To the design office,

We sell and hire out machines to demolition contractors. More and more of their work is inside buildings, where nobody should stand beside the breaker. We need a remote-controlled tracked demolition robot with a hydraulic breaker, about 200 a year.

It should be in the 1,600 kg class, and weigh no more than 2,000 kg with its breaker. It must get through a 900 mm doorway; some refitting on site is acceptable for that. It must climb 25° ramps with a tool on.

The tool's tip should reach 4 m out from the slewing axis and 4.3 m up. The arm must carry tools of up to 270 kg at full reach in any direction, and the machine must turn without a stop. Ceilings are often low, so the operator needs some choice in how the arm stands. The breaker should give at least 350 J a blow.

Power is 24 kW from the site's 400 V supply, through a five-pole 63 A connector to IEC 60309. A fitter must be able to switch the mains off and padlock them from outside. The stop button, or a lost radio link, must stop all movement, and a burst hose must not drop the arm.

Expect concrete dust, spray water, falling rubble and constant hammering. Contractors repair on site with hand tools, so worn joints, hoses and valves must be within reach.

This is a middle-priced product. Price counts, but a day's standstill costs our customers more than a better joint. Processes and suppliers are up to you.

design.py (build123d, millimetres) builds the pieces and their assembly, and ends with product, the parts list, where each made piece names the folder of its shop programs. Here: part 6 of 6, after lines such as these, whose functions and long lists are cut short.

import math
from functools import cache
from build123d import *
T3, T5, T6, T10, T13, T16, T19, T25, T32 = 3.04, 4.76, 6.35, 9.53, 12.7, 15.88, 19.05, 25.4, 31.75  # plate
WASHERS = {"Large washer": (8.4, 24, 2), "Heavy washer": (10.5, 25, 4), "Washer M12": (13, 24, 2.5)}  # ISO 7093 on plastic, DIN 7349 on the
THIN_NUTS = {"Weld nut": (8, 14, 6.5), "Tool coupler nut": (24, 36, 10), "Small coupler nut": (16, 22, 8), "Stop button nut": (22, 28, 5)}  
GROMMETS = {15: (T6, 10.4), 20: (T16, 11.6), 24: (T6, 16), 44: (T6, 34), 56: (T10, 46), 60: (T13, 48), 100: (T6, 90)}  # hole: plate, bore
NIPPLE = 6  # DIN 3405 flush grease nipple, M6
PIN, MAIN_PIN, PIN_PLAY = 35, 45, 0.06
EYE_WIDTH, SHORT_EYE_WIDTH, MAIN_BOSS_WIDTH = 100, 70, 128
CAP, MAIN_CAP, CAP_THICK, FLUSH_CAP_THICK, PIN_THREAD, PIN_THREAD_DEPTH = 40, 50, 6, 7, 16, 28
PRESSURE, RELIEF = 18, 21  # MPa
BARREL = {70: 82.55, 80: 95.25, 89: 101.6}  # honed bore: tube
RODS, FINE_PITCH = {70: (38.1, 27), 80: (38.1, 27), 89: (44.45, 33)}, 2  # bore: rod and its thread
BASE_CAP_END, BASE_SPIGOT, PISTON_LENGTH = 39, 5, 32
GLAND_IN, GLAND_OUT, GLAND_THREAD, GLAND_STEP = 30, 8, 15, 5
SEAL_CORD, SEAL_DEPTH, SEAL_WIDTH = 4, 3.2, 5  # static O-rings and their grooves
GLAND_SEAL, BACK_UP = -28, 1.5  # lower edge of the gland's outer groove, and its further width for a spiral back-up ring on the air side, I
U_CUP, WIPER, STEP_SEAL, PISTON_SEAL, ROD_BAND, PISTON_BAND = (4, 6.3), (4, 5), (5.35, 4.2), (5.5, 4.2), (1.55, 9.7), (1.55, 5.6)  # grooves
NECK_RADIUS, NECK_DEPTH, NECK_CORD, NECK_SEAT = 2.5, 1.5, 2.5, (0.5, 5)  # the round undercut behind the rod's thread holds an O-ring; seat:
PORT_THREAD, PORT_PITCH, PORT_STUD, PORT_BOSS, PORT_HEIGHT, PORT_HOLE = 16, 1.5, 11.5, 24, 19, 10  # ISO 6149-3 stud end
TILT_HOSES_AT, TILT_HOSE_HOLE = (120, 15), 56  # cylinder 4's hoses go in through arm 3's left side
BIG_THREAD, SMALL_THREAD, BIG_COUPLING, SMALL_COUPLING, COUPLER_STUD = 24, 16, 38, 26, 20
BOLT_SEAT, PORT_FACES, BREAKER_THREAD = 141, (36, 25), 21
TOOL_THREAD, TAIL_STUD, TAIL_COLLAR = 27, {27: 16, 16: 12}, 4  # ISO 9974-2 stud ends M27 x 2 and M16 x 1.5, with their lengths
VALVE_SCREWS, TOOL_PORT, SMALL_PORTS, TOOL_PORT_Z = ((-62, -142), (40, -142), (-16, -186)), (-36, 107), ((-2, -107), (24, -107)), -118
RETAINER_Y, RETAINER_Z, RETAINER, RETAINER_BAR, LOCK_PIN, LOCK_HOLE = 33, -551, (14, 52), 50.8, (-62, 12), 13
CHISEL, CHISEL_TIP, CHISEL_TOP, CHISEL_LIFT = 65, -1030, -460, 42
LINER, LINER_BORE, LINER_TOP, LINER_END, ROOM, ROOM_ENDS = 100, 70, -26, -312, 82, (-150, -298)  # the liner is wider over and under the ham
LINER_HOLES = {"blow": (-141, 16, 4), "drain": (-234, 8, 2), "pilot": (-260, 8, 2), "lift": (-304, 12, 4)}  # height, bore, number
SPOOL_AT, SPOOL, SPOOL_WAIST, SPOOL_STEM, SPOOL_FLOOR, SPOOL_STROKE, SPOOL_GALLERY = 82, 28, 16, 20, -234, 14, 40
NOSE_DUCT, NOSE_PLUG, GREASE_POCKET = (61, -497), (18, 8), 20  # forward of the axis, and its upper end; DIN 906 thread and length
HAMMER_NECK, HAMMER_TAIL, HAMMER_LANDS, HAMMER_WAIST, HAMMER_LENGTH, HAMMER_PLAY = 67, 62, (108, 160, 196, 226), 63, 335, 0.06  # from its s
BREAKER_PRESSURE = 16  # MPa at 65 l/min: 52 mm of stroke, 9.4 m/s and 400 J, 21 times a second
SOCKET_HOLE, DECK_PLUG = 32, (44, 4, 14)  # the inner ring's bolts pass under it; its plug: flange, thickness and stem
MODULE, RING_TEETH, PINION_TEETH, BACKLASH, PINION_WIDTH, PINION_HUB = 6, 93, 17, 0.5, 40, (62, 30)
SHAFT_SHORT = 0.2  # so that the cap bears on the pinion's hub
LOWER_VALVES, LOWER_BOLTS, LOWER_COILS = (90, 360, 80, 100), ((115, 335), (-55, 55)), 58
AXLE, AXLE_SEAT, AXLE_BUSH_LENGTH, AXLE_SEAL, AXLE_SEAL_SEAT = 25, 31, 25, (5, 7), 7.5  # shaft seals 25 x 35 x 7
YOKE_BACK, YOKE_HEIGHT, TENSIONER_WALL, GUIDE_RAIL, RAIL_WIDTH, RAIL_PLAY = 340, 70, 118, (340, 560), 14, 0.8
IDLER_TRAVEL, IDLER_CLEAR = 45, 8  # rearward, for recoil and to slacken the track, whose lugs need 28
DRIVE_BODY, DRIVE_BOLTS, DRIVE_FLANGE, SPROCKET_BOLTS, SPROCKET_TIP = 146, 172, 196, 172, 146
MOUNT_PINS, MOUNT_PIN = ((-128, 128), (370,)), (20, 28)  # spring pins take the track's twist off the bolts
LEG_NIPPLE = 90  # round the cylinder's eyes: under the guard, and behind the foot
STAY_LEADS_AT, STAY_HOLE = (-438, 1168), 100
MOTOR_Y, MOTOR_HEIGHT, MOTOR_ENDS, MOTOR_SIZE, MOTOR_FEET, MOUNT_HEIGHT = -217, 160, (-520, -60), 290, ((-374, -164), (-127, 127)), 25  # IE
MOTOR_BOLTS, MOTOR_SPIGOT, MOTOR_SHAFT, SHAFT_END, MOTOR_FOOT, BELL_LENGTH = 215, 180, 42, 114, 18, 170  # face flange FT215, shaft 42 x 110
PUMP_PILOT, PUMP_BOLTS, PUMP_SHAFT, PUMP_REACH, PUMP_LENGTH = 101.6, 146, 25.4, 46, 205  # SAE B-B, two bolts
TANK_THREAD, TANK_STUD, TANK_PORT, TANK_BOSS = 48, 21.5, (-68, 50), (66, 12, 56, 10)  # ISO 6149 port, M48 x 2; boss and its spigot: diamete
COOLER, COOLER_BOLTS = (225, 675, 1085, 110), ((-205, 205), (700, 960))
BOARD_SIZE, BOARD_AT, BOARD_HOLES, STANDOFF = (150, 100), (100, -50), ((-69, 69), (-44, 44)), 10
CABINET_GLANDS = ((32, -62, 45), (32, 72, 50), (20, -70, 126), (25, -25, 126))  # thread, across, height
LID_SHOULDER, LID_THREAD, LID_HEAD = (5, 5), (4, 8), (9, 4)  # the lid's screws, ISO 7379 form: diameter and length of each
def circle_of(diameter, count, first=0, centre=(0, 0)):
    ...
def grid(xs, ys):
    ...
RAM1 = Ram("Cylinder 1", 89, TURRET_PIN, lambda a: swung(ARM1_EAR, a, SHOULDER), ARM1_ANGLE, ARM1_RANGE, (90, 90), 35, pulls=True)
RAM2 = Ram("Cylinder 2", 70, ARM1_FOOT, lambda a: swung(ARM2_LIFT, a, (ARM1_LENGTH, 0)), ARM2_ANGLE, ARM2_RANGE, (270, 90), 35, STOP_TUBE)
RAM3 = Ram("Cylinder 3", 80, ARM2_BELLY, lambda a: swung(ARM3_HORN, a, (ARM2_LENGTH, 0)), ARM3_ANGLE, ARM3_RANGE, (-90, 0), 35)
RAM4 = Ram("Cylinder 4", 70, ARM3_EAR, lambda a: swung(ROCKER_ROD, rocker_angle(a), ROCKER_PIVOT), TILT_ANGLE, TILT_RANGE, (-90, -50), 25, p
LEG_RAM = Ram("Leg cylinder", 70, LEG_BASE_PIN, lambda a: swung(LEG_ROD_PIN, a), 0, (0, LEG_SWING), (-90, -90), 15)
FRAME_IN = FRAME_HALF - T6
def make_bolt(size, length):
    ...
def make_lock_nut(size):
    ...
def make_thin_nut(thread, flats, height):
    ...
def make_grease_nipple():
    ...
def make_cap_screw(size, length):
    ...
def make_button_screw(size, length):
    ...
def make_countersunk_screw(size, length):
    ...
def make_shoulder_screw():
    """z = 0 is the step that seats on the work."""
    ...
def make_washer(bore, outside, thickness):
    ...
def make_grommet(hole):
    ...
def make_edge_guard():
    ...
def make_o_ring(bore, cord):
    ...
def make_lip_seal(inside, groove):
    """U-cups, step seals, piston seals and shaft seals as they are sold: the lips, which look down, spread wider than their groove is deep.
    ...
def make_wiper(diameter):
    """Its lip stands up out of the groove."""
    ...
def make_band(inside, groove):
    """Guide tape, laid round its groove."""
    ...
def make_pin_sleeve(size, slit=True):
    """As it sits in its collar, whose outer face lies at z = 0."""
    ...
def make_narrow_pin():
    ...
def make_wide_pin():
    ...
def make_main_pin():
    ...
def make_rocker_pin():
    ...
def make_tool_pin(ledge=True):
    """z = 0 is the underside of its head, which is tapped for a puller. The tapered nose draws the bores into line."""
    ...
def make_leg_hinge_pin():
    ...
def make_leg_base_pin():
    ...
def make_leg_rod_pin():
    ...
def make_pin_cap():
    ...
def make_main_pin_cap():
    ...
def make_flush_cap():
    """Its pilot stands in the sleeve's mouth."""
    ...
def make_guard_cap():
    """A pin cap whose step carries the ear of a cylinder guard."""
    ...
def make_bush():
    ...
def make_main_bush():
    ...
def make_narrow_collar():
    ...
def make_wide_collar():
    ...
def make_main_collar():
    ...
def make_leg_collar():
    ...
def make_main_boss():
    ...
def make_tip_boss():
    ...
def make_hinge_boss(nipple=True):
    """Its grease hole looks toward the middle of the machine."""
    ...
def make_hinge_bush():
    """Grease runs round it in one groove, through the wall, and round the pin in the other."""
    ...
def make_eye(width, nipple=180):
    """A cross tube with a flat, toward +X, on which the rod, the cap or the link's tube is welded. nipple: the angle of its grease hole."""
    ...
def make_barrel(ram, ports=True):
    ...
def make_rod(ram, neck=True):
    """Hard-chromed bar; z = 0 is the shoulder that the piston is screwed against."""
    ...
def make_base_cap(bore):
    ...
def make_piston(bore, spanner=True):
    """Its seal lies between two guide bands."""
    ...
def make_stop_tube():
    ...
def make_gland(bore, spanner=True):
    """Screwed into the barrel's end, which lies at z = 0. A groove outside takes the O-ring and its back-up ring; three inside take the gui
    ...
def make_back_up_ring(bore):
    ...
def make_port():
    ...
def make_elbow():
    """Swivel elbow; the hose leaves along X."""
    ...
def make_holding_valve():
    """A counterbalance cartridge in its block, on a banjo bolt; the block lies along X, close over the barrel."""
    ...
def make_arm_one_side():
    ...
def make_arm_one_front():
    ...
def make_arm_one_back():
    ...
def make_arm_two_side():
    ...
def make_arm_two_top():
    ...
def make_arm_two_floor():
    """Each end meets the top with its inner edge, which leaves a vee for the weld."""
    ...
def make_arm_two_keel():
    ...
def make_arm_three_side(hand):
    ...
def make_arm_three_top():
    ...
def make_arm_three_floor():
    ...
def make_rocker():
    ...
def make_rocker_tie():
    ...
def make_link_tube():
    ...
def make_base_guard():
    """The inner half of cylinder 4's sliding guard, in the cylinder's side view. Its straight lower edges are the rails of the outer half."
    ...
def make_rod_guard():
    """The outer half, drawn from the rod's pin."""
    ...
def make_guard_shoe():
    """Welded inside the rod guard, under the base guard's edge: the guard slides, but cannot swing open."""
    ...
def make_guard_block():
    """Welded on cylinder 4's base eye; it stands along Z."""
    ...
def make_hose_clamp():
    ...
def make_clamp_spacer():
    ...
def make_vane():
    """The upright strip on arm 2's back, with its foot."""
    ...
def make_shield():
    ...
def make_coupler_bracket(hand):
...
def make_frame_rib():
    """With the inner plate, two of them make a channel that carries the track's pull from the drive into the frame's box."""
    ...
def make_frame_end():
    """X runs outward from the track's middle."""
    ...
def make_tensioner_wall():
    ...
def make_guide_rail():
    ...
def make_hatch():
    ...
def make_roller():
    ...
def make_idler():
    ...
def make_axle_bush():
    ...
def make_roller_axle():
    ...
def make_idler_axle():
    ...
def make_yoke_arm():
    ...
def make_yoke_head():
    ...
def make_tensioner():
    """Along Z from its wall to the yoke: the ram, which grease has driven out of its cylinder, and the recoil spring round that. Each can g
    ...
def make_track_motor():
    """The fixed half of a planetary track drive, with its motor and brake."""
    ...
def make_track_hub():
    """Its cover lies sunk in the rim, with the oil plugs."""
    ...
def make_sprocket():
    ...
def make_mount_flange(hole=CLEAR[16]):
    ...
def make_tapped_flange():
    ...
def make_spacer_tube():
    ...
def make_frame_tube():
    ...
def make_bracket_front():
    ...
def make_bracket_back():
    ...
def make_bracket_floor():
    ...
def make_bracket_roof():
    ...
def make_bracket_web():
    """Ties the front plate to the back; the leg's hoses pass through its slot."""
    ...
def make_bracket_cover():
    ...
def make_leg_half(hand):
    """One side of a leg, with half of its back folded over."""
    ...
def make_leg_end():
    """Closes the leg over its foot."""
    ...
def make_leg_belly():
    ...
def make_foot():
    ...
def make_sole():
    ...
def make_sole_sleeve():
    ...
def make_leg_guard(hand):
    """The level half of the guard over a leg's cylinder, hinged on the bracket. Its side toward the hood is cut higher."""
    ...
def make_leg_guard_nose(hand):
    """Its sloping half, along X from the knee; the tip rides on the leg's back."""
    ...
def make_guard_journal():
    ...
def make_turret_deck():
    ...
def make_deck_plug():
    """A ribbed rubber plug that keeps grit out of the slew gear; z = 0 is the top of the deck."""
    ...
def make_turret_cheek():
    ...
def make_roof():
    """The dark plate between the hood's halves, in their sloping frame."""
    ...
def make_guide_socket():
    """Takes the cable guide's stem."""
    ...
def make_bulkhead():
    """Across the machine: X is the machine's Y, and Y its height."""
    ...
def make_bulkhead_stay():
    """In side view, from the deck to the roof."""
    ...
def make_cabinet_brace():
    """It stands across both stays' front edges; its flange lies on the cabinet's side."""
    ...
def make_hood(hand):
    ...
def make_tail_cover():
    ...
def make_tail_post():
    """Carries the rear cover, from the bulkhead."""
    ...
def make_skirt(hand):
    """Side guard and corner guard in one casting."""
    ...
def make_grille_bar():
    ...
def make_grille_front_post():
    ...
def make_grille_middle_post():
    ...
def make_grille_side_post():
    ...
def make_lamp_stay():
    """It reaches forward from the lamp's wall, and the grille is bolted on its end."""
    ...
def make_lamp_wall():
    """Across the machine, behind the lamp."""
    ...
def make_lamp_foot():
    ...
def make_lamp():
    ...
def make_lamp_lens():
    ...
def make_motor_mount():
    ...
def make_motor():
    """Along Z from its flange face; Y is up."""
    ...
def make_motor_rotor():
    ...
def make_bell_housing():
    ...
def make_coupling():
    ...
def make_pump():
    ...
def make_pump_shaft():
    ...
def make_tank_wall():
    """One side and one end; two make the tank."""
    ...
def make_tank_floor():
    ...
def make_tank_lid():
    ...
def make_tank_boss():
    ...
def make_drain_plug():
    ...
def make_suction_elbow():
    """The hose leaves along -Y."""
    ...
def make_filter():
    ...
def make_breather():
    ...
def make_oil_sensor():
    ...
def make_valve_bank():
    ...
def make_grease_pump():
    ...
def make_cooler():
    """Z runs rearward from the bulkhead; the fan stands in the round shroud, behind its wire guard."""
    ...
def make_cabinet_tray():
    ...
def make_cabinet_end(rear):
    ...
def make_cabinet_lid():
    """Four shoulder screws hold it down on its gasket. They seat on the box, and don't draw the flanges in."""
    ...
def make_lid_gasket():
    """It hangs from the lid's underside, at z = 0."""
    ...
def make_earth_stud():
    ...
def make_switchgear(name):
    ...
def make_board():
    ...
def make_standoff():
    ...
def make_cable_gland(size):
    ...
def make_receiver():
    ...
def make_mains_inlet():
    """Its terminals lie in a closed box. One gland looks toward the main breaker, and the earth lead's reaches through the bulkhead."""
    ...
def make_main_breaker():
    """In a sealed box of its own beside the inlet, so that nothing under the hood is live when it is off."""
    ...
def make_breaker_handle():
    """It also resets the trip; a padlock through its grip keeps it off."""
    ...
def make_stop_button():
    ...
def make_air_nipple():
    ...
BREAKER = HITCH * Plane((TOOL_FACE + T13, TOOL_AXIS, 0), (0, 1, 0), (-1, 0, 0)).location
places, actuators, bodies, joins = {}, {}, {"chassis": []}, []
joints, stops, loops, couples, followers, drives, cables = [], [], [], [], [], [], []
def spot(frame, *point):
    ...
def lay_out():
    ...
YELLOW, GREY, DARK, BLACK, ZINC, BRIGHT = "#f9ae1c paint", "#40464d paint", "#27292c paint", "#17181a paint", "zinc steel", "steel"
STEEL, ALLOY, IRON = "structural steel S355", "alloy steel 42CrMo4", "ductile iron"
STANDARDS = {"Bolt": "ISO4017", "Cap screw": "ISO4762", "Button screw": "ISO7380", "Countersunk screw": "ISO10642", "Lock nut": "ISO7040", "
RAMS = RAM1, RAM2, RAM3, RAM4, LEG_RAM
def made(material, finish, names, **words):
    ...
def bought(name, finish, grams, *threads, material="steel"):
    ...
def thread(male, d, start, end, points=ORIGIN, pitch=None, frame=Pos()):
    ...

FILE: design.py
def catalogue():
    pieces = {
        **made(STEEL, GREY, "Bracket floor, Bracket web, Bracket roof, Bracket front, Bracket cover, Hinge boss"),
        **made(STEEL, DARK, "Chassis belly, Valve hatch, Chassis side, Chassis deck, Pedestal, Pedestal flange, Bracket back, Spacer tube, Mount flange, Tapped flange"),
        **made(STEEL, DARK, "Frame inner, Frame rib, Frame end, Frame tube, Frame outer right, Frame outer left, Tensioner wall, Guide rail, Yoke head, Yoke arm, Hatch, Bulkhead, Bulkhead stay, Cabinet brace, Roof, Guide socket, Tail post, Turret deck"),
        **made(STEEL, DARK, "Tank floor, Tank wall, Tank boss, Tank lid, Cabinet tray, Cabinet back, Cabinet front, Cabinet lid"),
        **made(STEEL, YELLOW, "Leg collar, Leg belly, Leg end, Leg half left, Leg half right, Foot, Leg guard left, Leg guard right, Leg guard nose left, Leg guard nose right, Turret cheek, Main collar, Wide collar, Narrow collar, Main boss, Tip boss"),
        **made(STEEL, YELLOW, "Arm 1 side, Arm 1 front, Arm 1 back, Arm 2 side, Arm 2 keel, Arm 2 floor, Arm 2 top, Arm 3 side left, Arm 3 side right, Arm 3 floor, Arm 3 top"),
        **made(STEEL, YELLOW, "Rocker, Rocker tie, Link tube, Link eye, Hose clamp, Clamp spacer, Valve cover right, Valve cover left"),
        **made(STEEL, BLACK, "Eye, Short eye, Port, Base cap 70, Base cap 80, Base cap 89, Guard block, Base guard, Rod guard, Vane, Shield, Coupler bracket right, Coupler bracket left, Tool plate, Hitch cheek"),
        **made(STEEL, BLACK, "Pin spacer, Guard shoe"),
        **made(STEEL, BLACK, "Lamp foot, Lamp wall, Lamp stay, Grille front post, Grille middle post, Grille side post, Grille bar"),
        **made(STEEL, ZINC, "Flush cap, Guard cap, Guard journal, Hitch lock, Sole sleeve, Back head"),
        **made(STEEL, BRIGHT, "Stop tube"),
        **made(ALLOY, ZINC, "Narrow pin, Wide pin, Main pin, Rocker pin, Leg hinge pin, Leg base pin, Leg rod pin, Pin sleeve, Main pin sleeve, Pin cap, Main pin cap, Roller axle, Idler axle"),
        **made(ALLOY, "blackened steel", "Roller, Idler, Sprocket, Pinion, Chisel, Nose bush, Thrust bush, Retainer, Tool pin"),
        **made(ALLOY, BRIGHT, "Liner, Liner cap, Hammer guide, Hammer, Spool, Spool plug"),
        **made("phosphor bronze", "bronze", "Bush, Main bush, Hinge bush, Axle bush"),
        **made(IRON, YELLOW, "Breaker body"),
        **made(IRON, GREY, "Skirt left, Skirt right"),
        **made("ASA", "#f9ae1c plastic", "Hood left, Hood right", inside="black plastic"),
        **made("ASA", "#40464d plastic", "Tail cover"),
        **made("rubber NR", "black rubber", "Sole"),
        **made("FR4", "green", "Valve board"),
    }
    for ram in RAMS:
        pieces |= made(STEEL, BLACK, f"{ram.name} barrel", threads=thread(False, ram.bore + GLAND_STEP, ram.barrel_end, ram.barrel_end - GLAND_THREAD, pitch=FINE_PITCH))
        pieces |= made(ALLOY, "chrome", f"{ram.name} rod", threads=thread(True, ram.thread, -2 * NECK_RADIUS, 3 - PISTON_LENGTH, pitch=FINE_PITCH))
    for bore in BARREL:
        pieces |= made(IRON, BLACK, f"Gland {bore}", threads=thread(True, bore + GLAND_STEP, -4, -18, pitch=FINE_PITCH))
        pieces |= made(IRON, BRIGHT, f"Piston {bore}", threads=thread(False, RODS[bore][1], 0, PISTON_LENGTH - NECK_SEAT[1], pitch=FINE_PITCH))
        bar = RODS[bore][0]
        pieces |= {
            f"Piston seal {bore}": bought(f"piston seal {bore} x {bore - 2 * PISTON_SEAL[0]:g} x {PISTON_SEAL[1]}, PTFE ring on NBR", "black rubber", 7, material="rubber NBR"),
            f"Back-up ring {bore}": bought(f"PTFE spiral back-up ring {bore - 2 * SEAL_DEPTH:g} x {bore} x {BACK_UP - 0.1:g}, ISO 3601-4 T1", "white plastic", 2, material="PTFE") | {"flexible": True},
            f"Rod seal {bar}": bought(f"polyurethane U-cup {bar} x {bar + 2 * U_CUP[0]:g} x {U_CUP[1]}", "blue plastic", 4, material="TPU"),
            f"Wiper {bar}": bought(f"polyurethane wiper {bar} x {bar + 2 * WIPER[0]:g} x {WIPER[1]}", "blue plastic", 3, material="TPU"),
            **{name: bought(f"PTFE-bronze guide tape {width} x {thick}", "brown plastic", 5, material="PTFE") | {"flexible": True}
               for name, (thick, width) in ((f"Piston band {bore}", PISTON_BAND), (f"Rod band {bar}", ROD_BAND))},
        }
    ring, track_drive, slew_drive = "four-point slewing ring 716 mm, internal gear m6 z93", "planetary track drive with motor and spring brake, 1500 Nm", "orbital motor 400 cm3 with spring brake, 1000 Nm"
    union, lamp, button = "rotary union, 4 passages, with slip ring 10 A", "LED work lamp 24 V 18 W", "emergency stop button 22 mm, two break contacts"
    motor, pump = "compact induction motor, IEC 160M feet and FT215 flange, four poles, 400 V 24 kW", "load-sensing piston pump 47 cm3, 250 bar, SAE B, inlet 38"
    main_breaker = "circuit breaker and main switch, four poles, 400 V 63 A, with 30 mA residual-current trip, in an IP65 box with glands and a padlockable rotary handle"
    yoke_stud = YOKE_BACK + 6 - TENSIONER_WALL - T13
    pieces |= {
        "Track": bought("rubber track 230 x 48 x 60", "black rubber", 46000, material="rubber"),
        "Track motor": bought(track_drive, BLACK, 16000, thread(False, 12, -FRAME_IN, -34, circle_of(DRIVE_BOLTS, 6))),
        "Track hub": bought(track_drive, BLACK, 9000, thread(False, 10, -T19 / 2, -33.9, circle_of(SPROCKET_BOLTS, 9))),
        "Tensioner": bought(f"track tensioner, grease cylinder with recoil spring, {IDLER_TRAVEL} of travel", BLACK, 4800, thread(True, 20, 0, -40), thread(True, 20, yoke_stud, yoke_stud + T19)),
        "Lower valves": bought("load-sensing valve block, two track and four outrigger sections 24 V, CAN", BRIGHT, 19000, thread(False, 10, 0, 18, grid(*LOWER_BOLTS))),
        "Union body": bought(union, BRIGHT, 8500),
        "Union spindle": bought(union, BRIGHT, 8500),
        "Slew inner ring": bought(ring, BRIGHT, 27000),
        "Slew outer ring": bought(ring, BRIGHT, 26000),
        "Slew motor": bought(slew_drive, BLACK, 21000),
        "Slew shaft": bought(slew_drive, BRIGHT, 2000, thread(False, 16, SHAFT_SHORT - PINION_HUB[1], PIN_THREAD_DEPTH - PINION_HUB[1])),
        "Elbow": bought("swivel elbow M16x1.5 with pilot tapping, ISO 6149 stud with O-ring", ZINC, 90, thread(True, PORT_THREAD, 0, -PORT_STUD, pitch=PORT_PITCH)),
        "Holding valve": bought("counterbalance valve 40 l/min, 270 bar, pilot ratio 4:1, with pilot inlet and tapping, on a banjo bolt M16x1.5 with O-rings", ZINC, 480, thread(True, PORT_THREAD, 0, -PORT_STUD, pitch=PORT_PITCH)),
        "Tool coupler": bought("flat-face quick coupling 3/4 in", ZINC, 1100, thread(True, BIG_THREAD, 0, -COUPLER_STUD, pitch=FINE_PITCH)),
        "Small coupler": bought("flat-face quick coupling 3/8 in", ZINC, 380, thread(True, SMALL_THREAD, 0, -COUPLER_STUD, pitch=PORT_PITCH)),
        "Spare coupler": bought("flat-face quick coupling 3/8 in, fixed half", ZINC, 230, thread(True, SMALL_THREAD, 0, -COUPLER_STUD, pitch=PORT_PITCH)),
        "Dust cap": bought("dust cap for a 3/8 in flat-face coupling", "black rubber", 8, material="rubber NBR"),
        "Tool coupler nut": bought("bulkhead nut M24x2", ZINC, 50, thread(False, BIG_THREAD, 0, THIN_NUTS["Tool coupler nut"][2], pitch=FINE_PITCH)),
        "Small coupler nut": bought("bulkhead nut M16x1.5", ZINC, 14, thread(False, SMALL_THREAD, 0, THIN_NUTS["Small coupler nut"][2], pitch=PORT_PITCH)),
        "Air nipple": bought("compressed-air nipple, bulkhead stud M16x1.5", ZINC, 55, thread(True, SMALL_THREAD, 0, -18, pitch=PORT_PITCH)),
        "Tool hose tail": bought("hose end 3/4 in, stud M27x2 with captive face seal, ISO 9974-2", ZINC, 300, thread(True, TOOL_THREAD, 0, -TAIL_STUD[TOOL_THREAD], pitch=FINE_PITCH)),
        "Grease hose tail": bought("hose end 1/4 in with non-return valve, stud M16x1.5 with captive face seal, ISO 9974-2", ZINC, 110, thread(True, SMALL_THREAD, 0, -TAIL_STUD[SMALL_THREAD], pitch=PORT_PITCH)),
        "Drain hose tail": bought("hose end 3/8 in, stud M16x1.5 with captive face seal, ISO 9974-2", ZINC, 110, thread(True, SMALL_THREAD, 0, -TAIL_STUD[SMALL_THREAD], pitch=PORT_PITCH)),
        "Duct plug": bought("hexagon socket pipe plug DIN 906 M18x1.5", ZINC, 12, thread(True, NOSE_PLUG[0], 0, -NOSE_PLUG[1], pitch=PORT_PITCH)),
        "Accumulator": bought("diaphragm accumulator 0.25 l, nitrogen 80 bar", YELLOW, 2900),
        **{f"Step seal {size}": bought(f"step seal {size} x {size + 2 * STEP_SEAL[0]:g} x {STEP_SEAL[1]}, PTFE ring on NBR, 15 m/s", "black rubber", 7, material="rubber NBR") for size in (HAMMER_NECK, HAMMER_TAIL)},
        f"Wiper {HAMMER_NECK}": bought(f"polyurethane wiper {HAMMER_NECK} x {HAMMER_NECK + 2 * WIPER[0]} x {WIPER[1]}", "blue plastic", 5, material="TPU"),
        "Lock pin": bought("slotted spring pin ISO 8752 12 x 120", "blackened steel", 62, material="spring steel"),
        "Mount pin": bought("slotted spring pin ISO 8752 20 x 28", "blackened steel", 42, material="spring steel"),
        "Axle seal": bought("shaft seal 25 x 35 x 7 with dust lip", "black rubber", 8, material="rubber NBR"),
        "Large washer": bought("large washer ISO 7093 M8", ZINC, 6),
        "Heavy washer": bought("heavy washer DIN 7349 M10", ZINC, 13),
        "Weld nut": bought("hexagon weld nut DIN 929 M8", BRIGHT, 6, thread(False, 8, 0, THIN_NUTS["Weld nut"][2])),
        "Grease nipple": bought("flush grease nipple DIN 3405 M6", ZINC, 2, thread(True, NIPPLE, 0, -NIPPLE)),
        **{f"Grommet {hole}": bought(f"rubber grommet for a {hole} hole", "black rubber", hole // 3, material="rubber NBR") for hole in GROMMETS},
        "Edge guard": bought("rubber U profile for 16 plate, 330 long", "black rubber", 30, material="rubber NBR"),
        "Deck plug": bought(f"ribbed rubber blanking plug for a {SOCKET_HOLE} hole", "black rubber", 20, material="rubber NBR"),
        "Motor": bought(motor, GREY, 100000, thread(False, 12, 0, -24, circle_of(MOTOR_BOLTS, 4, 45)), material="cast iron"),
        "Motor rotor": bought(motor, BRIGHT, 35000),
        "Motor mount": bought("rubber buffer 36 x 25, M10", "black rubber", 80, thread(True, 10, 0, -14), thread(False, 10, MOUNT_HEIGHT, MOUNT_HEIGHT - 14)),
        "Coupling": bought("jaw coupling 42 / 25.4, keyed, 325 Nm", BRIGHT, 3000),
        "Bell housing": bought("bell housing FT215 to SAE B", "aluminium", 3500, thread(False, 12, BELL_LENGTH, BELL_LENGTH - 20, circle_of(PUMP_BOLTS, 2)), material="aluminium"),
        "Pump": bought(pump, BLACK, 23500, material="cast iron"),
        "Pump shaft": bought(pump, BRIGHT, 500),
        "Suction elbow": bought("suction elbow M48x2 for a 38 hose, ISO 6149 stud with O-ring", ZINC, 650, thread(True, TANK_THREAD, 0, -TANK_STUD, pitch=FINE_PITCH)),
        "Drain plug": bought("hexagon socket drain plug M48x2, ISO 6149 stud with O-ring", ZINC, 360, thread(True, TANK_THREAD, 0, -TANK_STUD, pitch=FINE_PITCH)),
        "Return filter": bought("tank-top return filter 10 micron, 100 l/min", "aluminium", 2200, material="aluminium"),
        "Breather": bought("filler breather M24x2", "black plastic", 120, thread(True, BIG_THREAD, 0, -10, pitch=FINE_PITCH), material="PA6"),
        "Oil sensor": bought("oil level and temperature sensor 24 V", "brass", 260, thread(True, SMALL_THREAD, 0, -12, pitch=PORT_PITCH), material="brass"),
        "Valve bank": bought("load-sensing proportional valve bank, six sections 24 V, with relief valve and pressure sensor", BRIGHT, 28000, material="cast iron"),
        "Grease pump": bought("grease pump with reservoir, 24 V 30 W", "black plastic", 4200, material="aluminium"),
        "Cooler": bought("oil cooler with guarded fan, 24 V 120 W", "black paint", 17000, thread(False, 8, 0, 16, grid(*COOLER_BOLTS)), material="aluminium"),
        "Mains inlet": bought("angled wall inlet IEC 60309 with terminal box and glands, five poles, 400 V 63 A, IP67", "red plastic", 1300, material="PA6"),
        "Receiver": bought("radio receiver 24 V with CAN output and two safety stop contacts, PL d", "black plastic", 450, material="PA6"),
        "Earth stud": bought("earth stud M6 for welding, with nut and toothed washers", BRIGHT, 10),
        "Lid screw": bought("hexagon socket shoulder screw 5 x 5, M4, ISO 7379 form", ZINC, 3, thread(True, LID_THREAD[0], 0, -LID_THREAD[1])),
        "Lid gasket": bought("self-adhesive foam strip 10 x 8", "black rubber", 16, material="NBR foam"),
        "Main breaker": bought(main_breaker, "grey plastic", 1500, material="PC"),
        "Main breaker handle": bought(main_breaker, "red plastic", 50, material="PA6"),
        "Mains terminals": bought("covered terminal block, five poles, 400 V 76 A, 16 mm2", "grey plastic", 300, material="PA6"),
        "Soft starter": bought("soft starter 400 V 45 A with phase-order and overload trip", "grey plastic", 750, material="PC"),
        "Contactor": bought("contactor 400 V 65 A, coil 24 V", "grey plastic", 1100, material="PC"),
        "Power supply": bought("power supply 400 V to 24 V 20 A, fused", "aluminium", 870, material="aluminium"),
        "Safety relay": bought("safety relay 24 V, two channels, three 8 A contacts", "yellow plastic", 300, material="PC"),
        "Controller": bought("mobile controller 24 V with CAN and PWM outputs", "aluminium", 600, material="aluminium"),
        "Standoff": bought("hexagon standoff M3x10, male and female", "brass", 2, thread(True, 3, 0, -5), thread(False, 3, STANDOFF, STANDOFF - 7), material="brass"),
        "Lamp": bought(lamp, BLACK, 420, thread(False, 8, 0, 14), material="aluminium"),
        "Lamp lens": bought(lamp, "white plastic", 30, material="PC"),
        "Stop button": bought(button, "red plastic", 60, thread(True, 22, 0, -14, pitch=1), material="PA6"),
        "Stop button nut": bought(button, "black plastic", 4, thread(False, 22, 0, 5, pitch=1), material="PA6"),
        **{f"Cable gland M{size}": bought(f"cable gland M{size}x1.5 with strain relief", "grey plastic", size, thread(True, size, 0, -9, pitch=PORT_PITCH), material="PA6") for size, *_ in CABINET_GLANDS},
    }
    for name in places:
        kind, _, size = name.rpartition(" ")
        if kind in STANDARDS:
            pieces[name] = {"bought": f"{STANDARDS[kind]} {size}"}
    return pieces


def copies(name, piece):
    return [place * piece for place in places[name]]


if __name__ == "__main__":
    order = lay_out()
    assembly = Compound(children=[
        *copies("Chassis belly", make_chassis_belly()),  # Chassis belly
        *copies("Weld nut", make_thin_nut(*THIN_NUTS["Weld nut"])),  # Weld nut
        *copies("Chassis side", make_chassis_side()),  # Chassis side
        *copies("Chassis deck", make_chassis_deck()),  # Chassis deck
        *copies("Pedestal", make_pedestal()),  # Pedestal
        *copies("Pedestal flange", make_pedestal_flange()),  # Pedestal flange
        *copies("Bracket back", make_bracket_back()),  # Bracket back
        *copies("Bracket floor", make_bracket_floor()),  # Bracket floor
        *copies("Bracket web", make_bracket_web()),  # Bracket web
        *copies("Bracket roof", make_bracket_roof()),  # Bracket roof
        *copies("Bracket front", make_bracket_front()),  # Bracket front
        *copies("Leg collar", make_leg_collar()),  # Leg collar
        *copies("Hinge boss", make_hinge_boss()),  # Hinge boss
        *copies("Hinge bush", make_hinge_bush()),  # Hinge bush
        *copies("Bush", make_bush()),  # Bush
        *copies("Grommet 60", make_grommet(60)),  # Grommet 60
        *copies("Spacer tube", make_spacer_tube()),  # Spacer tube
        *copies("Mount flange", make_mount_flange()),  # Mount flange
        *copies("Tapped flange", make_tapped_flange()),  # Tapped flange
        *copies("Mount pin", make_spring_pin(*MOUNT_PIN)),  # Mount pin
        *copies("Bolt M12x30", make_bolt(12, 30)),  # Bolt M12x30
        *copies("Frame inner", make_frame_inner()),  # Frame inner
        *copies("Frame tube", make_frame_tube()),  # Frame tube
        *copies("Frame end", make_frame_end()),  # Frame end
        *copies("Frame rib", make_frame_rib()),  # Frame rib
        *copies("Frame outer right", make_frame_outer(1)),  # Frame outer right
        *copies("Tensioner wall", make_tensioner_wall()),  # Tensioner wall
        *copies("Guide rail", make_guide_rail()),  # Guide rail
        *copies("Yoke head", make_yoke_head()),  # Yoke head
        *copies("Yoke arm", make_yoke_arm()),  # Yoke arm
        *copies("Idler", make_idler()),  # Idler
        *copies("Axle bush", make_axle_bush()),  # Axle bush
        *copies("Axle seal", make_lip_seal(AXLE, AXLE_SEAL)),  # Axle seal
        *copies("Idler axle", make_idler_axle()),  # Idler axle
        *copies("Tensioner", make_tensioner()),  # Tensioner
        *copies("Lock nut M20", make_lock_nut(20)),  # Lock nut M20
        *copies("Roller", make_roller()),  # Roller
        *copies("Roller axle", make_roller_axle()),  # Roller axle
        *copies("Washer M12", make_washer(*WASHERS["Washer M12"])),  # Washer M12
        *copies("Bolt M12x25", make_bolt(12, 25)),  # Bolt M12x25
        *copies("Track motor", make_track_motor()),  # Track motor
        *copies("Track hub", make_track_hub()),  # Track hub
        *copies("Sprocket", make_sprocket()),  # Sprocket
        *copies("Bolt M10x35", make_bolt(10, 35)),  # Bolt M10x35
        *copies("Hatch", make_hatch()),  # Hatch
        *copies("Bolt M8x16", make_bolt(8, 16)),  # Bolt M8x16
        *copies("Track", make_track()),  # Track
        *copies("Frame outer left", make_frame_outer(-1)),  # Frame outer left
        *copies("Leg cylinder barrel", make_barrel(LEG_RAM)),  # Leg cylinder barrel
        *copies("Base cap 70", make_base_cap(70)),  # Base cap 70
        *copies("Short eye", make_eye(SHORT_EYE_WIDTH, LEG_NIPPLE)),  # Short eye
        *copies("Grease nipple", make_grease_nipple()),  # Grease nipple
        *copies("Port", make_port()),  # Port
        *copies("Elbow", make_elbow()),  # Elbow
        *copies("Holding valve", make_holding_valve()),  # Holding valve
        *copies("Gland 70", make_gland(70)),  # Gland 70
        *copies("Rod band 38.1", make_band(38.1, ROD_BAND)),  # Rod band 38.1
        *copies("Rod seal 38.1", make_lip_seal(38.1, U_CUP)),  # Rod seal 38.1
        *copies("Wiper 38.1", make_wiper(38.1)),  # Wiper 38.1
        *copies("O-ring 24x2.5", make_o_ring(24, NECK_CORD)),  # O-ring 24x2.5
        *copies("Back-up ring 70", make_back_up_ring(70)),  # Back-up ring 70
        *copies("O-ring 63x4", make_o_ring(63, 4)),  # O-ring 63x4
        *copies("Leg cylinder rod", make_rod(LEG_RAM)),  # Leg cylinder rod
        *copies("Piston 70", make_piston(70)),  # Piston 70
        *copies("Piston seal 70", make_lip_seal(70 - 2 * PISTON_SEAL[0], PISTON_SEAL)),  # Piston seal 70
        *copies("Piston band 70", make_band(70 - 2 * PISTON_BAND[0], PISTON_BAND)),  # Piston band 70
        *copies("Leg base pin", make_leg_base_pin()),  # Leg base pin
        *copies("Pin sleeve", make_pin_sleeve(PIN)),  # Pin sleeve
        *copies("Flush cap", make_flush_cap()),  # Flush cap
        *copies("Countersunk screw M12x30", make_countersunk_screw(12, 30)),  # Countersunk screw M12x30
        *copies("Leg belly", make_leg_belly()),  # Leg belly
        *copies("Leg half left", make_leg_half(1)),  # Leg half left
        *copies("Leg end", make_leg_end()),  # Leg end
        *copies("Leg half right", make_leg_half(-1)),  # Leg half right
        *copies("Foot", make_foot()),  # Foot
        *copies("Sole", make_sole()),  # Sole
        *copies("Sole sleeve", make_sole_sleeve()),  # Sole sleeve
        *copies("Cap screw M8x35", make_cap_screw(8, 35)),  # Cap screw M8x35
        *copies("Lock nut M8", make_lock_nut(8)),  # Lock nut M8
        *copies("Leg hinge pin", make_leg_hinge_pin()),  # Leg hinge pin
        *copies("Pin cap", make_pin_cap()),  # Pin cap
        *copies("Bolt M16x30", make_bolt(16, 30)),  # Bolt M16x30
        *copies("Leg rod pin", make_leg_rod_pin()),  # Leg rod pin
        *copies("Leg guard nose left", make_leg_guard_nose(1)),  # Leg guard nose left
        *copies("Leg guard left", make_leg_guard(1)),  # Leg guard left
        *copies("Guard journal", make_guard_journal()),  # Guard journal
        *copies("Bolt M10x55", make_bolt(10, 55)),  # Bolt M10x55
        *copies("Leg guard nose right", make_leg_guard_nose(-1)),  # Leg guard nose right
        *copies("Leg guard right", make_leg_guard(-1)),  # Leg guard right
        *copies("Bracket cover", make_bracket_cover()),  # Bracket cover
        *copies("Valve hatch", make_valve_hatch()),  # Valve hatch
        *copies("Lower valves", make_lower_valves()),  # Lower valves
        *copies("Bolt M10x20", make_bolt(10, 20)),  # Bolt M10x20
        *copies("Bolt M8x20", make_bolt(8, 20)),  # Bolt M8x20
        *copies("Union body", make_union_body()),  # Union body
        *copies("Union spindle", make_union_spindle()),  # Union spindle
        *copies("Grommet 20", make_grommet(20)),  # Grommet 20
        *copies("Edge guard", make_edge_guard()),  # Edge guard
        *copies("Bolt M8x25", make_bolt(8, 25)),  # Bolt M8x25
        *copies("Slew inner ring", make_slew_inner_ring()),  # Slew inner ring
        *copies("Slew outer ring", make_slew_outer_ring()),  # Slew outer ring
        *copies("Bolt M12x60", make_bolt(12, 60)),  # Bolt M12x60
        *copies("Turret deck", make_turret_deck()),  # Turret deck
        *copies("Deck plug", make_deck_plug()),  # Deck plug
        *copies("Turret cheek", make_turret_cheek()),  # Turret cheek
        *copies("Main collar", make_main_collar()),  # Main collar
        *copies("Wide collar", make_wide_collar()),  # Wide collar
        *copies("Bulkhead", make_bulkhead()),  # Bulkhead
        *copies("Bulkhead stay", make_bulkhead_stay()),  # Bulkhead stay
        *copies("Cabinet brace", make_cabinet_brace()),  # Cabinet brace
        *copies("Roof", make_roof()),  # Roof
        *copies("Earth stud", make_earth_stud()),  # Earth stud
        *copies("Guide socket", make_guide_socket()),  # Guide socket
        *copies("Tail post", make_tail_post()),  # Tail post
        *copies("Slew motor", make_slew_motor()),  # Slew motor
        *copies("Slew shaft", make_slew_shaft()),  # Slew shaft
        *copies("Pinion", make_pinion()),  # Pinion
        *copies("Cylinder 1 barrel", make_barrel(RAM1)),  # Cylinder 1 barrel
        *copies("Base cap 89", make_base_cap(89)),  # Base cap 89
        *copies("Eye", make_eye(EYE_WIDTH)),  # Eye
        *copies("Gland 89", make_gland(89)),  # Gland 89

        *copies("Rod band 44.45", make_band(44.45, ROD_BAND)),  # Rod band 44.45
        *copies("Rod seal 44.45", make_lip_seal(44.45, U_CUP)),  # Rod seal 44.45
        *copies("Wiper 44.45", make_wiper(44.45)),  # Wiper 44.45
        *copies("O-ring 30x2.5", make_o_ring(30, NECK_CORD)),  # O-ring 30x2.5
        *copies("Back-up ring 89", make_back_up_ring(89)),  # Back-up ring 89
        *copies("O-ring 82x4", make_o_ring(82, 4)),  # O-ring 82x4
        *copies("Cylinder 1 rod", make_rod(RAM1)),  # Cylinder 1 rod
        *copies("Piston 89", make_piston(89)),  # Piston 89
        *copies("Piston seal 89", make_lip_seal(89 - 2 * PISTON_SEAL[0], PISTON_SEAL)),  # Piston seal 89
        *copies("Piston band 89", make_band(89 - 2 * PISTON_BAND[0], PISTON_BAND)),  # Piston band 89
        *copies("Cylinder 2 barrel", make_barrel(RAM2)),  # Cylinder 2 barrel
        *copies("Cylinder 2 rod", make_rod(RAM2)),  # Cylinder 2 rod
        *copies("Stop tube", make_stop_tube()),  # Stop tube
        *copies("Cylinder 3 barrel", make_barrel(RAM3)),  # Cylinder 3 barrel
        *copies("Base cap 80", make_base_cap(80)),  # Base cap 80
        *copies("Gland 80", make_gland(80)),  # Gland 80
        *copies("Back-up ring 80", make_back_up_ring(80)),  # Back-up ring 80
        *copies("O-ring 73x4", make_o_ring(73, 4)),  # O-ring 73x4
        *copies("Cylinder 3 rod", make_rod(RAM3)),  # Cylinder 3 rod
        *copies("Piston 80", make_piston(80)),  # Piston 80
        *copies("Piston seal 80", make_lip_seal(80 - 2 * PISTON_SEAL[0], PISTON_SEAL)),  # Piston seal 80
        *copies("Piston band 80", make_band(80 - 2 * PISTON_BAND[0], PISTON_BAND)),  # Piston band 80
        *copies("Cylinder 4 barrel", make_barrel(RAM4)),  # Cylinder 4 barrel
        *copies("Cylinder 4 rod", make_rod(RAM4)),  # Cylinder 4 rod
        *copies("Wide pin", make_wide_pin()),  # Wide pin
        *copies("Arm 1 side", make_arm_one_side()),  # Arm 1 side
        *copies("Arm 1 front", make_arm_one_front()),  # Arm 1 front
        *copies("Arm 1 back", make_arm_one_back()),  # Arm 1 back
        *copies("Main boss", make_main_boss()),  # Main boss
        *copies("Narrow collar", make_narrow_collar()),  # Narrow collar
        *copies("Main bush", make_main_bush()),  # Main bush
        *copies("Main pin", make_main_pin()),  # Main pin
        *copies("Main pin sleeve", make_pin_sleeve(MAIN_PIN)),  # Main pin sleeve
        *copies("Main pin cap", make_main_pin_cap()),  # Main pin cap
        *copies("Narrow pin", make_narrow_pin()),  # Narrow pin
        *copies("Arm 2 side", make_arm_two_side()),  # Arm 2 side
        *copies("Arm 2 keel", make_arm_two_keel()),  # Arm 2 keel
        *copies("Arm 2 floor", make_arm_two_floor()),  # Arm 2 floor
        *copies("Arm 2 top", make_arm_two_top()),  # Arm 2 top
        *copies("Vane", make_vane()),  # Vane
        *copies("Bolt M6x12", make_bolt(6, 12)),  # Bolt M6x12
        *copies("Clamp spacer", make_clamp_spacer()),  # Clamp spacer
        *copies("Hose clamp", make_hose_clamp()),  # Hose clamp
        *copies("Bolt M8x45", make_bolt(8, 45)),  # Bolt M8x45
        *copies("Shield", make_shield()),  # Shield
        *copies("Coupler bracket right", make_coupler_bracket(1)),  # Coupler bracket right
        *copies("Coupler bracket left", make_coupler_bracket(-1)),  # Coupler bracket left
        *copies("Grommet 15", make_grommet(15)),  # Grommet 15
        *copies("Tool coupler", make_coupler(BIG_THREAD, BIG_COUPLING)),  # Tool coupler
        *copies("Tool coupler nut", make_thin_nut(*THIN_NUTS["Tool coupler nut"])),  # Tool coupler nut
        *copies("Small coupler", make_coupler(SMALL_THREAD, SMALL_COUPLING)),  # Small coupler
        *copies("Spare coupler", make_coupler(SMALL_THREAD, SMALL_COUPLING, True)),  # Spare coupler
        *copies("Dust cap", make_dust_cap()),  # Dust cap
        *copies("Small coupler nut", make_thin_nut(*THIN_NUTS["Small coupler nut"])),  # Small coupler nut
        *copies("Arm 3 side left", make_arm_three_side(-1)),  # Arm 3 side left
        *copies("Arm 3 floor", make_arm_three_floor()),  # Arm 3 floor
        *copies("Arm 3 top", make_arm_three_top()),  # Arm 3 top
        *copies("Tip boss", make_tip_boss()),  # Tip boss
        *copies("Arm 3 side right", make_arm_three_side(1)),  # Arm 3 side right
        *copies("Rocker tie", make_rocker_tie()),  # Rocker tie
        *copies("Rocker", make_rocker()),  # Rocker
        *copies("Rocker pin", make_rocker_pin()),  # Rocker pin
        *copies("Guard block", make_guard_block()),  # Guard block
        *copies("Base guard", make_base_guard()),  # Base guard
        *copies("Guard cap", make_guard_cap()),  # Guard cap
        *copies("Button screw M8x16", make_button_screw(8, 16)),  # Button screw M8x16
        *copies("Rod guard", make_rod_guard()),  # Rod guard
        *copies("Guard shoe", make_guard_shoe()),  # Guard shoe
        *copies("Link tube", make_link_tube()),  # Link tube
        *copies("Link eye", make_eye(EYE_WIDTH)),  # Link eye
        *copies("Tool plate", make_tool_plate()),  # Tool plate
        *copies("Hitch cheek", make_hitch_cheek()),  # Hitch cheek
        *copies("Breaker body", make_breaker_body()),  # Breaker body
        *copies("Nose bush", make_nose_bush()),  # Nose bush
        *copies("Duct plug", make_socket_plug(*NOSE_PLUG, 8)),  # Duct plug
        *copies("Hammer guide", make_hammer_guide()),  # Hammer guide
        *copies("O-ring 75x4", make_o_ring(75, 4)),  # O-ring 75x4
        *copies("Liner", make_liner()),  # Liner
        *copies("O-ring 93x4", make_o_ring(93, 4)),  # O-ring 93x4
        *copies("Hammer", make_hammer()),  # Hammer
        *copies("Liner cap", make_liner_cap()),  # Liner cap
        *copies("Chisel", make_chisel()),  # Chisel
        *copies("Retainer", make_retainer()),  # Retainer
        *copies("Lock pin", make_spring_pin(LOCK_PIN[1], 120)),  # Lock pin
        *copies("Spool", make_spool()),  # Spool
        *copies("Spool plug", make_spool_plug()),  # Spool plug
        *copies("O-ring 21x4", make_o_ring(21, 4)),  # O-ring 21x4
        *copies("Back head", make_back_head()),  # Back head
        *copies("Cap screw M10x20", make_cap_screw(10, 20)),  # Cap screw M10x20
        *copies("Cap screw M10x25", make_cap_screw(10, 25)),  # Cap screw M10x25
        *copies("Thrust bush", make_thrust_bush()),  # Thrust bush
        *copies("Step seal 67", make_lip_seal(HAMMER_NECK, STEP_SEAL)),  # Step seal 67
        *copies("Step seal 62", make_lip_seal(HAMMER_TAIL, STEP_SEAL)),  # Step seal 62
        *copies("Wiper 67", make_wiper(HAMMER_NECK)),  # Wiper 67
        *copies("O-ring 26x4", make_o_ring(26, 4)),  # O-ring 26x4
        *copies("Valve cover right", make_valve_cover(1)),  # Valve cover right
        *copies("Valve cover left", make_valve_cover(-1)),  # Valve cover left
        *copies("Accumulator", make_accumulator()),  # Accumulator
        *copies("Cap screw M10x30", make_cap_screw(10, 30)),  # Cap screw M10x30
        *copies("Tool hose tail", make_hose_tail(TOOL_THREAD, 32)),  # Tool hose tail
        *copies("Grease hose tail", make_hose_tail(SMALL_THREAD, 22)),  # Grease hose tail
        *copies("Bolt M16x70", make_bolt(16, 70)),  # Bolt M16x70
        *copies("Lock nut M16", make_lock_nut(16)),  # Lock nut M16
        *copies("Pin spacer", make_pin_spacer()),  # Pin spacer
        *copies("Tool pin", make_tool_pin()),  # Tool pin
        *copies("Hitch lock", make_hitch_lock()),  # Hitch lock
        *copies("Cooler", make_cooler()),  # Cooler
        *copies("Mains inlet", make_mains_inlet()),  # Mains inlet
        *copies("Main breaker", make_main_breaker()),  # Main breaker
        *copies("Main breaker handle", make_breaker_handle()),  # Main breaker handle
        *copies("Air nipple", make_air_nipple()),  # Air nipple
        *copies("Grommet 44", make_grommet(44)),  # Grommet 44
        *copies("Grommet 56", make_grommet(TILT_HOSE_HOLE)),  # Grommet 56
        *copies("Grommet 24", make_grommet(24)),  # Grommet 24
        *copies("Grommet 100", make_grommet(STAY_HOLE)),  # Grommet 100
        *copies("Motor", make_motor()),  # Motor
        *copies("Motor rotor", make_motor_rotor()),  # Motor rotor
        *copies("Coupling", make_coupling()),  # Coupling
        *copies("Bell housing", make_bell_housing()),  # Bell housing
        *copies("Bolt M12x35", make_bolt(12, 35)),  # Bolt M12x35
        *copies("Pump", make_pump()),  # Pump
        *copies("Pump shaft", make_pump_shaft()),  # Pump shaft
        *copies("Motor mount", make_motor_mount()),  # Motor mount
        *copies("Heavy washer", make_washer(*WASHERS["Heavy washer"])),  # Heavy washer
        *copies("Tank floor", make_tank_floor()),  # Tank floor
        *copies("Tank wall", make_tank_wall()),  # Tank wall
        *copies("Tank boss", make_tank_boss()),  # Tank boss
        *copies("Tank lid", make_tank_lid()),  # Tank lid
        *copies("Drain plug", make_drain_plug()),  # Drain plug
        *copies("Return filter", make_filter()),  # Return filter
        *copies("Breather", make_breather()),  # Breather
        *copies("Oil sensor", make_oil_sensor()),  # Oil sensor
        *copies("Drain hose tail", make_hose_tail(SMALL_THREAD, 22)),  # Drain hose tail
        *copies("Suction elbow", make_suction_elbow()),  # Suction elbow
        *copies("Valve bank", make_valve_bank()),  # Valve bank
        *copies("Grease pump", make_grease_pump()),  # Grease pump
        *copies("Skirt left", make_skirt(1)),  # Skirt left
        *copies("Skirt right", make_skirt(-1)),  # Skirt right
        *copies("Cabinet tray", make_cabinet_tray()),  # Cabinet tray
        *copies("Cabinet back", make_cabinet_end(True)),  # Cabinet back
        *copies("Cabinet front", make_cabinet_end(False)),  # Cabinet front
        *copies("Cable gland M32", make_cable_gland(32)),  # Cable gland M32
        *copies("Cable gland M20", make_cable_gland(20)),  # Cable gland M20
        *copies("Cable gland M25", make_cable_gland(25)),  # Cable gland M25
        *copies("Standoff", make_standoff()),  # Standoff
        *copies("Valve board", make_board()),  # Valve board
        *copies("Cap screw M3x6", make_cap_screw(3, 6)),  # Cap screw M3x6
        *copies("Mains terminals", make_switchgear("Mains terminals")),  # Mains terminals
        *copies("Cap screw M4x10", make_cap_screw(4, 10)),  # Cap screw M4x10
        *copies("Contactor", make_switchgear("Contactor")),  # Contactor
        *copies("Soft starter", make_switchgear("Soft starter")),  # Soft starter
        *copies("Power supply", make_switchgear("Power supply")),  # Power supply
        *copies("Safety relay", make_switchgear("Safety relay")),  # Safety relay
        *copies("Controller", make_switchgear("Controller")),  # Controller
        *copies("Cabinet lid", make_cabinet_lid()),  # Cabinet lid
        *copies("Lid gasket", make_lid_gasket()),  # Lid gasket
        *copies("Lid screw", make_shoulder_screw()),  # Lid screw
        *copies("Receiver", make_receiver()),  # Receiver
        *copies("Cap screw M6x12", make_cap_screw(6, 12)),  # Cap screw M6x12
        *copies("Lamp foot", make_lamp_foot()),  # Lamp foot
        *copies("Lamp wall", make_lamp_wall()),  # Lamp wall
        *copies("Lamp stay", make_lamp_stay()),  # Lamp stay
        *copies("Grille front post", make_grille_front_post()),  # Grille front post
        *copies("Grille bar", make_grille_bar()),  # Grille bar
        *copies("Grille middle post", make_grille_middle_post()),  # Grille middle post
        *copies("Grille side post", make_grille_side_post()),  # Grille side post
        *copies("Lamp", make_lamp()),  # Lamp
        *copies("Lamp lens", make_lamp_lens()),  # Lamp lens
        *copies("Hood left", make_hood(1)),  # Hood left
        *copies("Large washer", make_washer(*WASHERS["Large washer"])),  # Large washer
        *copies("Button screw M8x20", make_button_screw(8, 20)),  # Button screw M8x20
        *copies("Hood right", make_hood(-1)),  # Hood right
        *copies("Tail cover", make_tail_cover()),  # Tail cover
        *copies("Stop button", make_stop_button()),  # Stop button
        *copies("Stop button nut", make_thin_nut(*THIN_NUTS["Stop button nut"])),  # Stop button nut
    ])

    feed, outlet = [spot(BREAKER, *point, TOOL_PORT_Z - BREAKER_THREAD) for point, _ in PORT_WAYS]
    over_hammer, under_hammer = [spot(BREAKER, 0, 3 - ROOM / 2, LINER_HOLES[name][0]) for name in ("blow", "lift")]
    product = {
        "name": "Tracked demolition robot with hydraulic breaker",
        "yearly": 200,
        "pieces": catalogue(),
        "bodies": bodies,
        "joins": joins,  # pistons and glands are tightened by pin spanners; they and every screw without a lock nut also have thread locker
        "joints": joints,
        "stops": stops,
        "loops": loops,
        "couples": couples,
        "followers": followers,
        "drives": drives,
        "tools": [{"on": "Tool plate-1", "at": spot(BREAKER, 0, 0), "payload_kg": 270}],  # the whole tool, of which the breaker as drawn is 200
        "digs": ["Chisel-1"],
        # Rails: 400 V 63 A from the mains inlet's closed box to the main breaker's beside it, which is worked and padlocked from outside; from there under the roof and the hood to the cabinet's terminals.
        # 24 V 20 A from the power supply to the valve board's J1, which has a fuse for each branch.
        # Motor, 45 A: contactor, soft starter, 4 x 10 mm2 through the second gland; the controller starts it, and the starter trips on overload.
        # Earth: from the inlet to the stud on the turret, and by the mains lead, unswitched, to the cabinet's studs, its lid and the motor lead.
        # Valve bank and its pressure sensor: twelve low-side outputs at J3, 1.1 A each, pulsed by the controller at J2; harness through the third gland.
        # From J4 through the fourth gland, which has an insert with nine holes: lamps 0.75 A each, fan 5 A, grease pump 1.3 A, oil sensor, receiver (CAN), and the slip ring's lead (CAN and 6.6 A) to the lower valves.
        # Both channels of the safety relay run through the stop button and the receiver's stop contacts, which open on the operator's stop and when the radio link is lost.
        # The relay's three 8 A contacts feed the contactor's coil, the bank's coils (6.6 A at most) and the lower valves (6.6 A); fan, lamps, grease pump and the bulk capacitor don't pass through it.
        # The slew and track brakes are spring-applied and released by oil, and their cases drain to the tank.
        # Holding valves on both ports of each arm cylinder hold it either way, also if a hose fails; a leg's cylinder has one, on the port that bears the machine.
        "cables": cables,
        "order": order,
        "show": [
            {"move": {"slew": 35, "arm 1": -30, "arm 2": 20, "arm 3": 20, "tilt": -10}, "seconds": 1.5},
            {"move": {"arm 1": -49, "arm 2": 20, "arm 3": 29, "tilt": 0}, "seconds": 1},
            {"move": {"chisel": CHISEL_LIFT, "blow": 52}, "seconds": 0.25},
            {"move": {"spool": SPOOL_STROKE}, "seconds": 0.05},
            {"move": {"blow": 0}, "seconds": 0.1},
            {"move": {"chisel": 0, "spool": 0}, "seconds": 0.1},
            {"move": {"slew": -30, "arm 1": -10, "arm 2": 25, "arm 3": 60, "tilt": 40}, "seconds": 1.7},
            {"move": {"slew": 0, "arm 1": 0, "arm 2": 0, "arm 3": 0, "tilt": 0, "left track": 360, "right track": 360}, "seconds": 1.5},
        ],
        "spec": {"grams": 1600e3 + 200e3, "volts": 400, "watts": 24000,  # the breaker's 200 kg is an estimate; some 70 kg of oil are counted here but not drawn
                 "loads": [{"in": f"{ram.name} barrel-1", "bar": 10 * RELIEF} for ram in RAMS],
                 "flows": [{"of": "oil", "bar": 10 * BREAKER_PRESSURE, "in": feed, "out": under_hammer, "bore": 4},
                           {"of": "oil", "bar": 10 * BREAKER_PRESSURE, "in": feed, "out": over_hammer, "open": {"spool": SPOOL_STROKE}, "shut": {"spool": 0}, "bore": 4},
                           {"of": "oil", "bar": 10 * BREAKER_PRESSURE, "in": over_hammer, "out": outlet, "open": {"spool": 0}, "shut": {"spool": SPOOL_STROKE}, "bore": 4}]},
    }
